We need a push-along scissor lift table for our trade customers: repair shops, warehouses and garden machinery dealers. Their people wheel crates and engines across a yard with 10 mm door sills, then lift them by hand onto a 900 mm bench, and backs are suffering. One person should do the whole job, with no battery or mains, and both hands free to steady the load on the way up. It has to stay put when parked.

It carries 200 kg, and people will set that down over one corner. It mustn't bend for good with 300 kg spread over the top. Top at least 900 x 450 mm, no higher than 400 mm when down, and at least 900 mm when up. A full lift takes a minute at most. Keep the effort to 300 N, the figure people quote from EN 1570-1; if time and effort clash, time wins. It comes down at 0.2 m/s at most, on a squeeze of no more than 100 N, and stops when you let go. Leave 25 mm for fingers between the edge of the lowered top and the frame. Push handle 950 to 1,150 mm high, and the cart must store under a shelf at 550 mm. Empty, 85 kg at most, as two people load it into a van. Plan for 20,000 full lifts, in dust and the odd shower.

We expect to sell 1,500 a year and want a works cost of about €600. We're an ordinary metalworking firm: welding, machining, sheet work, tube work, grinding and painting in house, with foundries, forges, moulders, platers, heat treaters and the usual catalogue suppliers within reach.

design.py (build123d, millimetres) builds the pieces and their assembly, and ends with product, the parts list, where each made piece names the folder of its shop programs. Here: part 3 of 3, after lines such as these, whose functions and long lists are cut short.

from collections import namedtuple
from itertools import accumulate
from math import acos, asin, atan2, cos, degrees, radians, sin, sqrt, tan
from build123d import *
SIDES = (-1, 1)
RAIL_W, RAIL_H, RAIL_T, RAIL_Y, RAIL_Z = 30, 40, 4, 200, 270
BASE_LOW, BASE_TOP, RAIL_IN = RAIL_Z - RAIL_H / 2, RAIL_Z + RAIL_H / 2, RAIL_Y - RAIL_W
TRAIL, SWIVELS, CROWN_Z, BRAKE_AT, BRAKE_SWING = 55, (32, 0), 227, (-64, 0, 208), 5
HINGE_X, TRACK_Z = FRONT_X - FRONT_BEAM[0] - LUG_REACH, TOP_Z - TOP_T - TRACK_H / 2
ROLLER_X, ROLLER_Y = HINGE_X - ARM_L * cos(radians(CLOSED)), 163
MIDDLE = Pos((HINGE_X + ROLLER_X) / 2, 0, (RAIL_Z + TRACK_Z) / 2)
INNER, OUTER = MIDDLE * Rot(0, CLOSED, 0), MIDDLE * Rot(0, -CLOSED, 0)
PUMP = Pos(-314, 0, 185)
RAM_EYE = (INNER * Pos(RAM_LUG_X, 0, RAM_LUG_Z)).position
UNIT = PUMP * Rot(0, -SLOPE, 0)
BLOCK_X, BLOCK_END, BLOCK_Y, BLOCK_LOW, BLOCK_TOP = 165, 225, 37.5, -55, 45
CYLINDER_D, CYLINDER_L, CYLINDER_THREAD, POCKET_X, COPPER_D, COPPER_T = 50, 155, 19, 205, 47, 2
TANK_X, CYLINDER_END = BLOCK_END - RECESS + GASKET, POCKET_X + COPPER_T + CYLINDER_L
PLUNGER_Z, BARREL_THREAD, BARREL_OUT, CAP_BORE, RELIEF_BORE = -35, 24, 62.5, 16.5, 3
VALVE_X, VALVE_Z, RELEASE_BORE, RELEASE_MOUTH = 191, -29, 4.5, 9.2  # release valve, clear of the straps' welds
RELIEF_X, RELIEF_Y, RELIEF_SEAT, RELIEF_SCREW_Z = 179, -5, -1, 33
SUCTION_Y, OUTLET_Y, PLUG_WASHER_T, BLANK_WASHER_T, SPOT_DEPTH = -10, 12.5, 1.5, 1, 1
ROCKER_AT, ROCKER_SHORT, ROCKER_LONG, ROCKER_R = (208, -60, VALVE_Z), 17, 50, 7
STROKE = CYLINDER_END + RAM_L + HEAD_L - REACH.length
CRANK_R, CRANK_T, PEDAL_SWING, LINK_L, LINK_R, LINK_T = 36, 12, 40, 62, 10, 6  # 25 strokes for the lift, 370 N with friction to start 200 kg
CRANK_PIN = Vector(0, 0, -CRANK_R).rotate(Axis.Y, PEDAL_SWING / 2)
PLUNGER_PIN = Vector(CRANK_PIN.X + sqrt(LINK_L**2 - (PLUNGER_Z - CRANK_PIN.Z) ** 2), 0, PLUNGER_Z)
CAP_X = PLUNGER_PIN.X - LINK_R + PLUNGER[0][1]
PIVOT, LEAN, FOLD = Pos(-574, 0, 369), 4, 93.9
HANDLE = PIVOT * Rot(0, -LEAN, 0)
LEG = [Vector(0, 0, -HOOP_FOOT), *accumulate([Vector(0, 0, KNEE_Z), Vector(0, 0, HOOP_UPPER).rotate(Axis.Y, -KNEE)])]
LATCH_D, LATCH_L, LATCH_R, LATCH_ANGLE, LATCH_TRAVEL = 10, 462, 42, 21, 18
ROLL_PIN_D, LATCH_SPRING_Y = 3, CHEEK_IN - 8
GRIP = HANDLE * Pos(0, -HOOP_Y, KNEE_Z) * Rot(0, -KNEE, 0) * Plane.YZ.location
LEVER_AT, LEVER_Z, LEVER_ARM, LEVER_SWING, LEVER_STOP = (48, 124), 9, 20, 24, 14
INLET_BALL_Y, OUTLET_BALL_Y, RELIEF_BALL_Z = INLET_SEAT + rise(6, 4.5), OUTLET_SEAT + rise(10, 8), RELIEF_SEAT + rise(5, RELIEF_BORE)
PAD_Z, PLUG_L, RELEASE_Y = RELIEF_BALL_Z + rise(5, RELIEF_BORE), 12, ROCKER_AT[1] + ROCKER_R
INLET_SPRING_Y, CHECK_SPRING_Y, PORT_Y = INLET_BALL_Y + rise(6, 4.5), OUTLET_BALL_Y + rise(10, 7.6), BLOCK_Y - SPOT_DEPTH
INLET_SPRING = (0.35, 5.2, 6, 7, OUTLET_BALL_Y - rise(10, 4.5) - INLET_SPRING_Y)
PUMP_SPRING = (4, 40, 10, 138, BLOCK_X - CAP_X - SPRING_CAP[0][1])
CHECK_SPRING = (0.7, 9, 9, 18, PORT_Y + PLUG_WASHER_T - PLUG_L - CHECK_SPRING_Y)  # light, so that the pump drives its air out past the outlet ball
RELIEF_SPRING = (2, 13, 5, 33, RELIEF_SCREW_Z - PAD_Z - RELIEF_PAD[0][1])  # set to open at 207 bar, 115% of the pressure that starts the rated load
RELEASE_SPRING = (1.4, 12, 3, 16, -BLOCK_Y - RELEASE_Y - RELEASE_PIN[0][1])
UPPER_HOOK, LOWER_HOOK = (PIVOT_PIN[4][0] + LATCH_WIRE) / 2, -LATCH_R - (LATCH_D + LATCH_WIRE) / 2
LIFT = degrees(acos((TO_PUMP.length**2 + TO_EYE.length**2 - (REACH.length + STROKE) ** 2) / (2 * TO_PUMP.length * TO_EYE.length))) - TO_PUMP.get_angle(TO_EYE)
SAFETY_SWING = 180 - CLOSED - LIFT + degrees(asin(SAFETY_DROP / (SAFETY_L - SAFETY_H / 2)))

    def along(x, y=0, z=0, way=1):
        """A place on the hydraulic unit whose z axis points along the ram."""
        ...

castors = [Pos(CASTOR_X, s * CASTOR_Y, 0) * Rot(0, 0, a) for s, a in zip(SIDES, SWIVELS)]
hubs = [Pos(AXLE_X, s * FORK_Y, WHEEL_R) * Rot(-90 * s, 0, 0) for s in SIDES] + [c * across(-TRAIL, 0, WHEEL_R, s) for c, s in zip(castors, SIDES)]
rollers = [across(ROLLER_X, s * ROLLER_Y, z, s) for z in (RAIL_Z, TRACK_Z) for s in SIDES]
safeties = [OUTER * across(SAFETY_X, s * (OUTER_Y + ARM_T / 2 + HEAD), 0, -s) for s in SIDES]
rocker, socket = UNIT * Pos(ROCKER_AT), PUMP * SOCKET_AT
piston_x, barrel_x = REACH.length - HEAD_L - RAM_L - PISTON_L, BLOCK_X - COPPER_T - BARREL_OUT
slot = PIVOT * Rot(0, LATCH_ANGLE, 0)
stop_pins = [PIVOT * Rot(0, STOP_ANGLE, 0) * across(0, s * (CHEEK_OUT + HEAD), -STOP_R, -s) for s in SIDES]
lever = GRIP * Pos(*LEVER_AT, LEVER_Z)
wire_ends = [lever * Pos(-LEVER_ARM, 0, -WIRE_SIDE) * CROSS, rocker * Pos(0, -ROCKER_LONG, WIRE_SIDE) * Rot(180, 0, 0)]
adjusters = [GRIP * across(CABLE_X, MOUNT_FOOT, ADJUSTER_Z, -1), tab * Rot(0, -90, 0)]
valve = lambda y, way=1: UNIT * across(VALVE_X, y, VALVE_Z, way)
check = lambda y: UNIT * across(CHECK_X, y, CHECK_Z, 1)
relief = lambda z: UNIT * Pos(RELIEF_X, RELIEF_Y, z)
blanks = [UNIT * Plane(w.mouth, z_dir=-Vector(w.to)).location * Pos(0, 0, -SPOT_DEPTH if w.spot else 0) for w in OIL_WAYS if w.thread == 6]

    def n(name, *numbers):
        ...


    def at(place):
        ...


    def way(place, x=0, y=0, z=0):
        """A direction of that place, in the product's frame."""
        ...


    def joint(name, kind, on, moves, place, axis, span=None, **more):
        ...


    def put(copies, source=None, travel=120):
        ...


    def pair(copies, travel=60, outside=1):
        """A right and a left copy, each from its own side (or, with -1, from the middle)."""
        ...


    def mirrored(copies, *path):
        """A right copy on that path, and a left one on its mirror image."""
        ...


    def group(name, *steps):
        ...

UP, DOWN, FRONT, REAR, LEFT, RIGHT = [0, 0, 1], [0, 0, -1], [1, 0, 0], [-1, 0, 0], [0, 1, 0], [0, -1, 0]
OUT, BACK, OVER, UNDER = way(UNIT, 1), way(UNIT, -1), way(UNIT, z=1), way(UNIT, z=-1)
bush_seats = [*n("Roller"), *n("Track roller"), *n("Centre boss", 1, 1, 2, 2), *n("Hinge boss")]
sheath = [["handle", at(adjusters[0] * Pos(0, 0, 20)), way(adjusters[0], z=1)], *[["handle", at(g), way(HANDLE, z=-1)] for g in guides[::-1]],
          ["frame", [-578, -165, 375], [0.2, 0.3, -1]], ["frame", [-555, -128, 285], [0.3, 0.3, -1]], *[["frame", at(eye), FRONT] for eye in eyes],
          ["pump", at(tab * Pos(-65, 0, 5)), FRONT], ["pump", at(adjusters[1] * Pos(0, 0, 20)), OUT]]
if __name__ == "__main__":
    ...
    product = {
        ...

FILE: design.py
        "joints": [
            joint("lift", "hinge", "frame", "inner arms", Pos(HINGE_X, 0, RAIL_Z), LEFT, [0, LIFT], holds_by="load"),  # oil shut in by the outlet and release balls holds it
            joint("scissor", "hinge", "inner arms", "outer arms", MIDDLE, LEFT),
            joint("top hinge", "hinge", "outer arms", "platform", Pos(HINGE_X, 0, TRACK_Z), LEFT),
            *[joint(f"roller {k}", "hinge", "outer arms" if k < 3 else "inner arms", f"roller {k}", place, LEFT) for k, place in enumerate(rollers, 1)],
            *[joint(f"safety {k}", "hinge", "outer arms", f"safety bar {k}", place, RIGHT, [0, SAFETY_SWING], after={"lift": LIFT}, holds_by="hand") for k, place in enumerate(safeties, 1)],  # swung by hand; at either end it lies by its weight
            joint("pump swing", "hinge", "frame", "pump", PUMP, LEFT),
            joint("ram", "slide", "pump", "ram", along(piston_x), OUT, [0, STROKE]),
            joint("pedal", "hinge", "frame", "pedal", PUMP, RIGHT, [0, PEDAL_SWING], holds_by="hand"),  # trodden, and returned by the pump spring
            joint("link", "hinge", "pedal", "links", UNIT * Pos(CRANK_PIN), LEFT),
            joint("plunger", "slide", "pump", "plunger", along(CAP_X, 0, PLUNGER_Z), OUT, [-2, 25]),
            joint("latch", "turn-slide", "frame", "latch bar", slot * Pos(0, 0, -LATCH_R), way(slot, z=-1), [0, LATCH_TRAVEL], about=LEFT),
            joint("fold", "hinge", "frame", "handle", PIVOT, LEFT, [0, FOLD], after={"latch.slide": LATCH_TRAVEL}, holds_by=["Latch bar-1", "Toe-1"]),
            joint("lever", "hinge", "handle", "lever", lever, way(GRIP, z=-1), [0, LEVER_SWING]),
            joint("rocker", "hinge", "pump", "rocker", rocker, UNDER),
            joint("release", "slide", "pump", "release pin", valve(RELEASE_Y), LEFT, [0, 3]),
            joint("release valve", "slide", "pump", "release ball", valve(OUTLET_BALL_Y), LEFT, [0, 2]),
            joint("inlet valve", "slide", "pump", "inlet ball", check(INLET_BALL_Y), LEFT, [0, 1], holds_by="load"),  # springs seat these three balls and the oil lifts them
            joint("outlet valve", "slide", "pump", "outlet ball", check(OUTLET_BALL_Y), LEFT, [0, 0.5], holds_by="load"),
            joint("relief valve", "slide", "pump", "relief ball", relief(RELIEF_BALL_Z), OVER, [0, 0.5], holds_by="load"),
            *[joint(f"swivel {k}", "hinge", "frame", f"castor {k}", place * Pos(0, 0, CROWN_Z), UP) for k, place in enumerate(castors, 1)],
            *[joint(f"brake {k}", "hinge", f"castor {k}", f"brake pedal {k}", place * Pos(BRAKE_AT), way(place, y=-1), [0, BRAKE_SWING], holds_by=[f"Castor fork-{k}", f"Castor brake-{k}"]) for k, place in enumerate(castors, 1)],
            *[joint(f"wheel {k}", "hinge", "frame" if k < 3 else f"castor {k - 2}", f"wheel {k}", place, way(place, z=(-1) ** k)) for k, place in enumerate(hubs, 1)],
        ],
        "loops": [  # the left rollers run as the right ones do
            {"between": ["frame", "roller 1"], "type": "slot", "at": [ROLLER_X, -RAIL_IN - 10, RAIL_Z], "axis": LEFT, "along": FRONT},
            {"between": ["platform", "roller 3"], "type": "slot", "at": [ROLLER_X, -RAIL_IN - 10, TRACK_Z], "axis": LEFT, "along": FRONT},
            {"between": ["ram", "inner arms"], "at": list(RAM_EYE), "axis": LEFT},
            {"between": ["links", "plunger"], "at": at(UNIT * Pos(PLUNGER_PIN)), "axis": LEFT},
        ],
        "couples": [{"follows": "rocker", "drive": "lever", "ratio": LEVER_ARM / ROCKER_LONG, "cable": True}],  # at rated load the cable's stretch takes 2.4 of its 8.4 mm
        "followers": [
            {"joint": "release", "between": ["Release pin-1", "Rocker-1"], "toward": -1},
            {"joint": "release valve", "between": ["Release ball-1", "Release pin-1", "Valve block-1"], "toward": -1},
        ],
        "stops": [{"joint": name, "at": value, "between": between} for name, value, *between in [
            ("lift", 0, "Cross tube-1", "Tube cap-3"), ("lift", LIFT, "Piston-1", "Top nut-1"),
            ("pedal", 0, "Crank-1", "Buffer-1"), ("pedal", PEDAL_SWING, "Crank-1", "Pump beam-1"),
            ("latch.slide", 0, "Latch bar-1", "Bracket cheek-1"), ("latch.slide", LATCH_TRAVEL, "Latch bar-1", "Bracket cheek-1"),
            ("fold", 0, "Toe-1", "Stop pin-1"), ("fold", FOLD, "Panel screw-3", "Platform-1"),
            ("lever", 0, "Lever-1", "Lever pin-2"), ("lever", LEVER_SWING, "Lever-1", "Lever mount-1"),
            *[(f"safety {k}", value, f"Safety bar-{k}", rest) for k in (1, 2) for value, rest in ((0, "Tie bar-1"), (SAFETY_SWING, "Pump beam-1"))]]],
        "springs": [{"copy": copy, "from": [one, at(start)], "to": [other, at(end)]} for copy, one, start, other, end in [
            ("Pump spring-1", "pump", along(BLOCK_X, 0, PLUNGER_Z), "plunger", along(BLOCK_X - PUMP_SPRING[4], 0, PLUNGER_Z)),
            ("Inlet spring-1", "outlet ball", check(INLET_SPRING_Y + INLET_SPRING[4]), "inlet ball", check(INLET_SPRING_Y)),
            ("Check spring-1", "pump", check(CHECK_SPRING_Y + CHECK_SPRING[4]), "outlet ball", check(CHECK_SPRING_Y)),
            ("Check spring-2", "pump", valve(CHECK_SPRING_Y + CHECK_SPRING[4]), "release ball", valve(CHECK_SPRING_Y)),
            ("Relief spring-1", "pump", relief(RELIEF_SCREW_Z), "relief ball", relief(RELIEF_SCREW_Z - RELIEF_SPRING[4])),
            ("Release spring-1", "pump", valve(-BLOCK_Y), "release pin", valve(-BLOCK_Y - RELEASE_SPRING[4])),
            *[(copy, "frame", slot * Pos(0, s * LATCH_SPRING_Y, UPPER_HOOK), "latch bar", slot * Pos(0, s * LATCH_SPRING_Y, LOWER_HOOK)) for copy, s in zip(n("Latch spring"), SIDES)]]],  # the bar turns freely in the loops
        "cables": [  # wire and sheath of one Bowden cable; it hangs free between handle and frame, and its nipples swivel
            {"d": 1.5, "finish": "steel", "through": [["lever", at(wire_ends[0]), way(GRIP, y=-1)], *sheath, ["rocker", at(wire_ends[1]), OUT]]},
            {"d": 6, "finish": "black plastic", "through": sheath},
        ],
        "rolls": {"along": FRONT, "wheels": [[f"wheel {k}", f"Wheel-{k}"] for k in (1, 2, 3, 4)]},
        "order": [  # each weldment is reamed and coated before more goes on; seals are stretched or folded in, balls tapped on their seats, springs hooked on, and the scissor is lifted to reach its clips
            group("front beam", put("Front beam-1"), put(n("Hinge lug", 1, 2, 3, 4), REAR)),  # its lugs are reamed in line now, while both ends are open
            put("Castor deck-1"), put("Pump beam-1", FRONT), put(n("Pump lug"), DOWN), put(n("Rail"), UP), put(n("Rail tube"), DOWN),
            put("@front beam", UP), put(n("Rest post"), UP), put("Rear plate-1", UP), put("Front plate-1", FRONT),
            put(n("Tube cap"), FRONT, 30), put(n("Tube cap", 3, 4), UP), put(n("Fork angle"), DOWN), put(n("Fork cheek"), DOWN), put([*n("Fork gusset"), *n("Castor gusset")], UP), put([*n("Outrigger"), "Latch hood-1"], REAR),
            put(n("Cable eye"), DOWN), put("Buffer-1", DOWN),
            *[put([f"Castor {part}-{k}" for part in ("plate", "fork", "brake")], DOWN) for k in (1, 2)],
            put(n("Castor bolt", 3, 4, 7, 8), DOWN),
            {**put(n("Castor bolt", 1, 2, 5, 6), DOWN), "aside": {copy: [180, 0, 0] for copy in n("Castor fork") + n("Castor brake")}},  # the forks are swivelled forward, not shifted
            put(n("Washer", *range(1, 9)), UP), put(n("Nut M10", *range(1, 9)), UP),
            *[step for k, (hub, axle) in enumerate(zip(hubs, n("Axle bolt") + n("Castor axle")), 1) for step in (
                put([f"Wheel-{k}", f"Wheel sleeve-{k}"], DOWN, 200), put(axle, way(hub, z=1)), put(f"Axle nut-{k}", way(hub, z=-1), 40))],

            *[group(f"roller {k}", put(roller), put(f"Bush-{k}", LEFT)) for k, roller in enumerate(bush_seats[:4], 1)],
            group("outer arms", put(n("Tie bar")), *pair(n("Outer arm")), *pair(n("Roller boss"))),
            group("scissor",
                  put("Ram beam-1"), *pair(n("Ram lug"), 100), *pair(n("Inner arm")), put("Cross tube-1", UP), *pair(n("Stub axle")), *pair(n("Centre boss")), *pair(n("Hinge boss")),
                  *pair(n("Bush", 5, 7), 30, -1), *pair(n("Bush", 6, 8)), *pair(n("Bush", 9, 10)),
                  {**put("@outer arms", way(INNER, 1), 650), "turn": {"at": at(MIDDLE), "axis": RIGHT, "angle": 60}},
                  *pair(n("Centre pin"), 70, -1), put(n("Clip 12", 5, 6), REAR, 30), *pair(["@roller 3", "@roller 4"]), put(n("Clip 12", 9, 10), REAR, 30),
                  put(n("Safety bar"), UP), *pair(n("Safety pin")), put(n("Clip 8", 5, 6), REAR, 30)),
            *pair(["@roller 1", "@roller 2"], 40, -1), put("@scissor", UP, 200),
            *mirrored(n("Roller pin"), (0, 67, 0), (26, 0, 0), (0, 55, 0), (0, 0, 120)), put(n("Clip 12", 7, 8), FRONT, 30), *pair(n("Base pin"), 50, -1), put(n("Clip 12"), REAR, 30),

            group("hydraulic unit",
                  put("Valve block-1"), put(n("Rocker lug"), RIGHT), *pair(n("Strap")), put("Cable tab-1", RIGHT),
                  *[put(f"{name}-1", LEFT) for name in ("Inlet ball", "Inlet spring", "Outlet ball", "Check spring", "Plug washer", "Valve plug")],
                  *[put(copy, LEFT) for copy in ("Release ball-1", "Check spring-2", "Plug washer-2", "Valve plug-2")],
                  *[put(f"Relief {name}-1", OVER) for name in ("ball", "pad", "spring", "screw", "nut")],
                  *[put(f"Blanking {name}-{k}", way(place, z=1)) for k, place in enumerate(blanks, 1) for name in ("washer", "screw")],
                  group("release pin", put("Release pin-1"), put("Release spring-1", LEFT), put("Release seal-1", LEFT)), put("@release pin", RIGHT),
                  put("Rocker-1", RIGHT), put("Rocker pin-1", OVER), put("Clip 4-1", RIGHT), put("Cable nipple-2", OVER), put("Clip 4-5", BACK, 20),
                  *[put(f"{name}-1", OUT, 250) for name in ("Lowering valve", "Cylinder washer", "Cylinder", "Reservoir seal", "Reservoir")],
                  group("top nut", put("Top nut-1"), put("Rod seal-1", OUT), put("Rod wiper-1", OUT), put("Reservoir seal-2", BACK)),
                  group("ram", put("Ram head-1"), put("Main bush-3", LEFT), put("Ram-1", BACK), put("@top nut", BACK, 160), put("Piston-1", BACK), put("Piston seal-1", BACK)),  # the nut goes on over the taper
                  put("@ram", OUT, 250),
                  group("barrel", put("Pump barrel-1"), put("Plunger seal-1", BACK), put("Plunger wiper-1", BACK)),
                  *[put(copy, BACK, 200) for copy in ("Barrel washer-1", "@barrel", "Pump spring-1")],
                  group("plunger", put("Plunger-1"), put("Spring cap-1", OUT), *pair(n("Link")), put("Link pin-2", RIGHT), put("Clip 8-2", BACK)),
                  put("@plunger", BACK, 200), put("Filler plug-1", OVER)),
            put("@hydraulic unit", [way(UNIT, -30), [0, 0, -250]]), put("Ram pin-1", RIGHT, 65), put("Clip 12-11", UP),
            group("crank", put("Crank-1"), put("Crank hub-1", LEFT), put("Pedal socket-1", way(socket, z=1)), *pair(n("Main bush")), put("Link bush-1", LEFT)),
            put("@crank", [[-40, 0, -10], [0, 0, -150]]), put("Pump shaft-1", RIGHT, 140), put("Clip 12-12", REAR, 30), put("Link pin-1", RIGHT), put("Clip 8-1", BACK, 30),

            group("hinge beam", put("Hinge beam-1"), put(n("Hinge lug", 5, 6, 7, 8), REAR)),  # reamed like the front beam
            group("platform", put("Platform-1"), put(n("Track"), DOWN), put("Stiffener-1", DOWN), put("@hinge beam", DOWN)),
            put("@platform", [[11, 0, 0], [0, 0, 120]]), *mirrored(n("Hinge pin"), (0, 92, 0), (0, 0, -150)), put(n("Clip 12", 3, 4), REAR, 30),

            *[step for k in (1, 2) for step in (
                group(f"bracket {k}", put(f"Bracket foot-{k}"), put(n("Bracket cheek", 2 * k - 1, 2 * k), UP)), put(f"@bracket {k}", UP))],
            put(n("Lock washer", 1, 2, 3, 4), DOWN, 40), put(n("Bracket screw", 1, 2, 3, 4), DOWN, 40), *pair(n("Stop pin")), put(n("Clip 8", 3, 4), way(stop_pins[0], -1), 20),
            group("handle",
                  put("Hoop-1"), put(n("Toe"), way(HANDLE, z=-1)), put(n("Cable guide"), LEFT), put("Lever mount-1", way(GRIP, z=1)),
                  put("Panel-1", way(HANDLE, 1)), put(n("Panel screw", *range(1, 7)), way(HANDLE, 1)),
                  group("lever", put("Lever-1"), put("Cable nipple-1", way(GRIP, z=-1)), put("Clip 4-4", way(GRIP, y=-1))),
                  put("@lever", way(GRIP, z=-1)), put(n("Lever pin"), way(GRIP, z=1)), put(n("Clip 4", 2, 3), LEFT, 30)),
            put("@handle", UP), *pair(n("Pivot pin")), put(n("Clip 6"), REAR, 15),
            put("Latch bar-1", RIGHT, 500), *pair(n("Latch spring"), 40, -1), put(n("Roll pin", 1, 2, 3, 4), way(slot, -1), 40),
            *[step for k, place in enumerate(adjusters, 1) for step in (
                group(f"adjuster {k}", put(f"Cable adjuster-{k}"), put(f"Adjuster nut-{k}", way(place, z=-1))), put(f"@adjuster {k}", way(place, z=1), 20))],
            put("Pedal rod-1", way(socket, -1), 70), put("Pedal bolt-1", RIGHT, 50), put("Nut M8-1", LEFT, 30), put("Pedal tread-1", LEFT),
        ],
        "show": [
            {"move": {"swivel 1": -SWIVELS[0], "roll": 200}, "seconds": 0.6}, {"move": {"brake 1": BRAKE_SWING, "brake 2": BRAKE_SWING}, "seconds": 0.2},
            *[step for k in (1, 2, 3) for step in ({"move": {"pedal": PEDAL_SWING, "lift": LIFT * k / 3}, "seconds": 0.6}, {"move": {"pedal": 0, "lift": LIFT * k / 3}, "seconds": 0.3})],
            {"move": {"lever": LEVER_SWING}, "seconds": 0.3}, {"move": {"pedal": 0, "lift": 0}, "seconds": 1.2}, {"move": {"lever": 0, "latch.slide": LATCH_TRAVEL}, "seconds": 0.3},
            {"move": {"fold": FOLD}, "seconds": 0.7}, {"move": {"fold": 0}, "seconds": 0.7}, {"move": {"latch.slide": 0}, "seconds": 0.2},
        ],
        "carries": [{"on": ["Platform-1"], "newtons": 1962}],
        "spec": {
            "size": [1170, None, 1055],
            "work": [
                {"drive": "pedal", "by": "foot", "out": "plunger", "travel": 24, "newtons": 3600},  # 180 bar: the rated load, at the first stroke
                {"drive": "lever", "by": "hand", "out": "release", "travel": 2.5, "newtons": 290},  # the release ball at 180 bar
            ],
            "loads": [{"in": "Cylinder-1", "bar": 207}, {"in": "Pump barrel-1", "bar": 207}, {"joint": "pedal", "newtons": 800}, {"joint": "lever", "newtons": 300},
                      {"on": "Hoop-1", "newtons": 400, "way": FRONT, "at": at(HANDLE * Pos(LEG[-1]))}],
            "flows": [{"of": "oil", "bar": 180, "in": at(along(POCKET_X + 2)), "out": at(along(TANK_X + 3, SUCTION_Y, VALVE_Z)),
                       "open": {"lever": LEVER_SWING}, "shut": {"lever": 0}, "bore": 1}],  # cylinder, lowering valve, release ball, reservoir
        },
    }
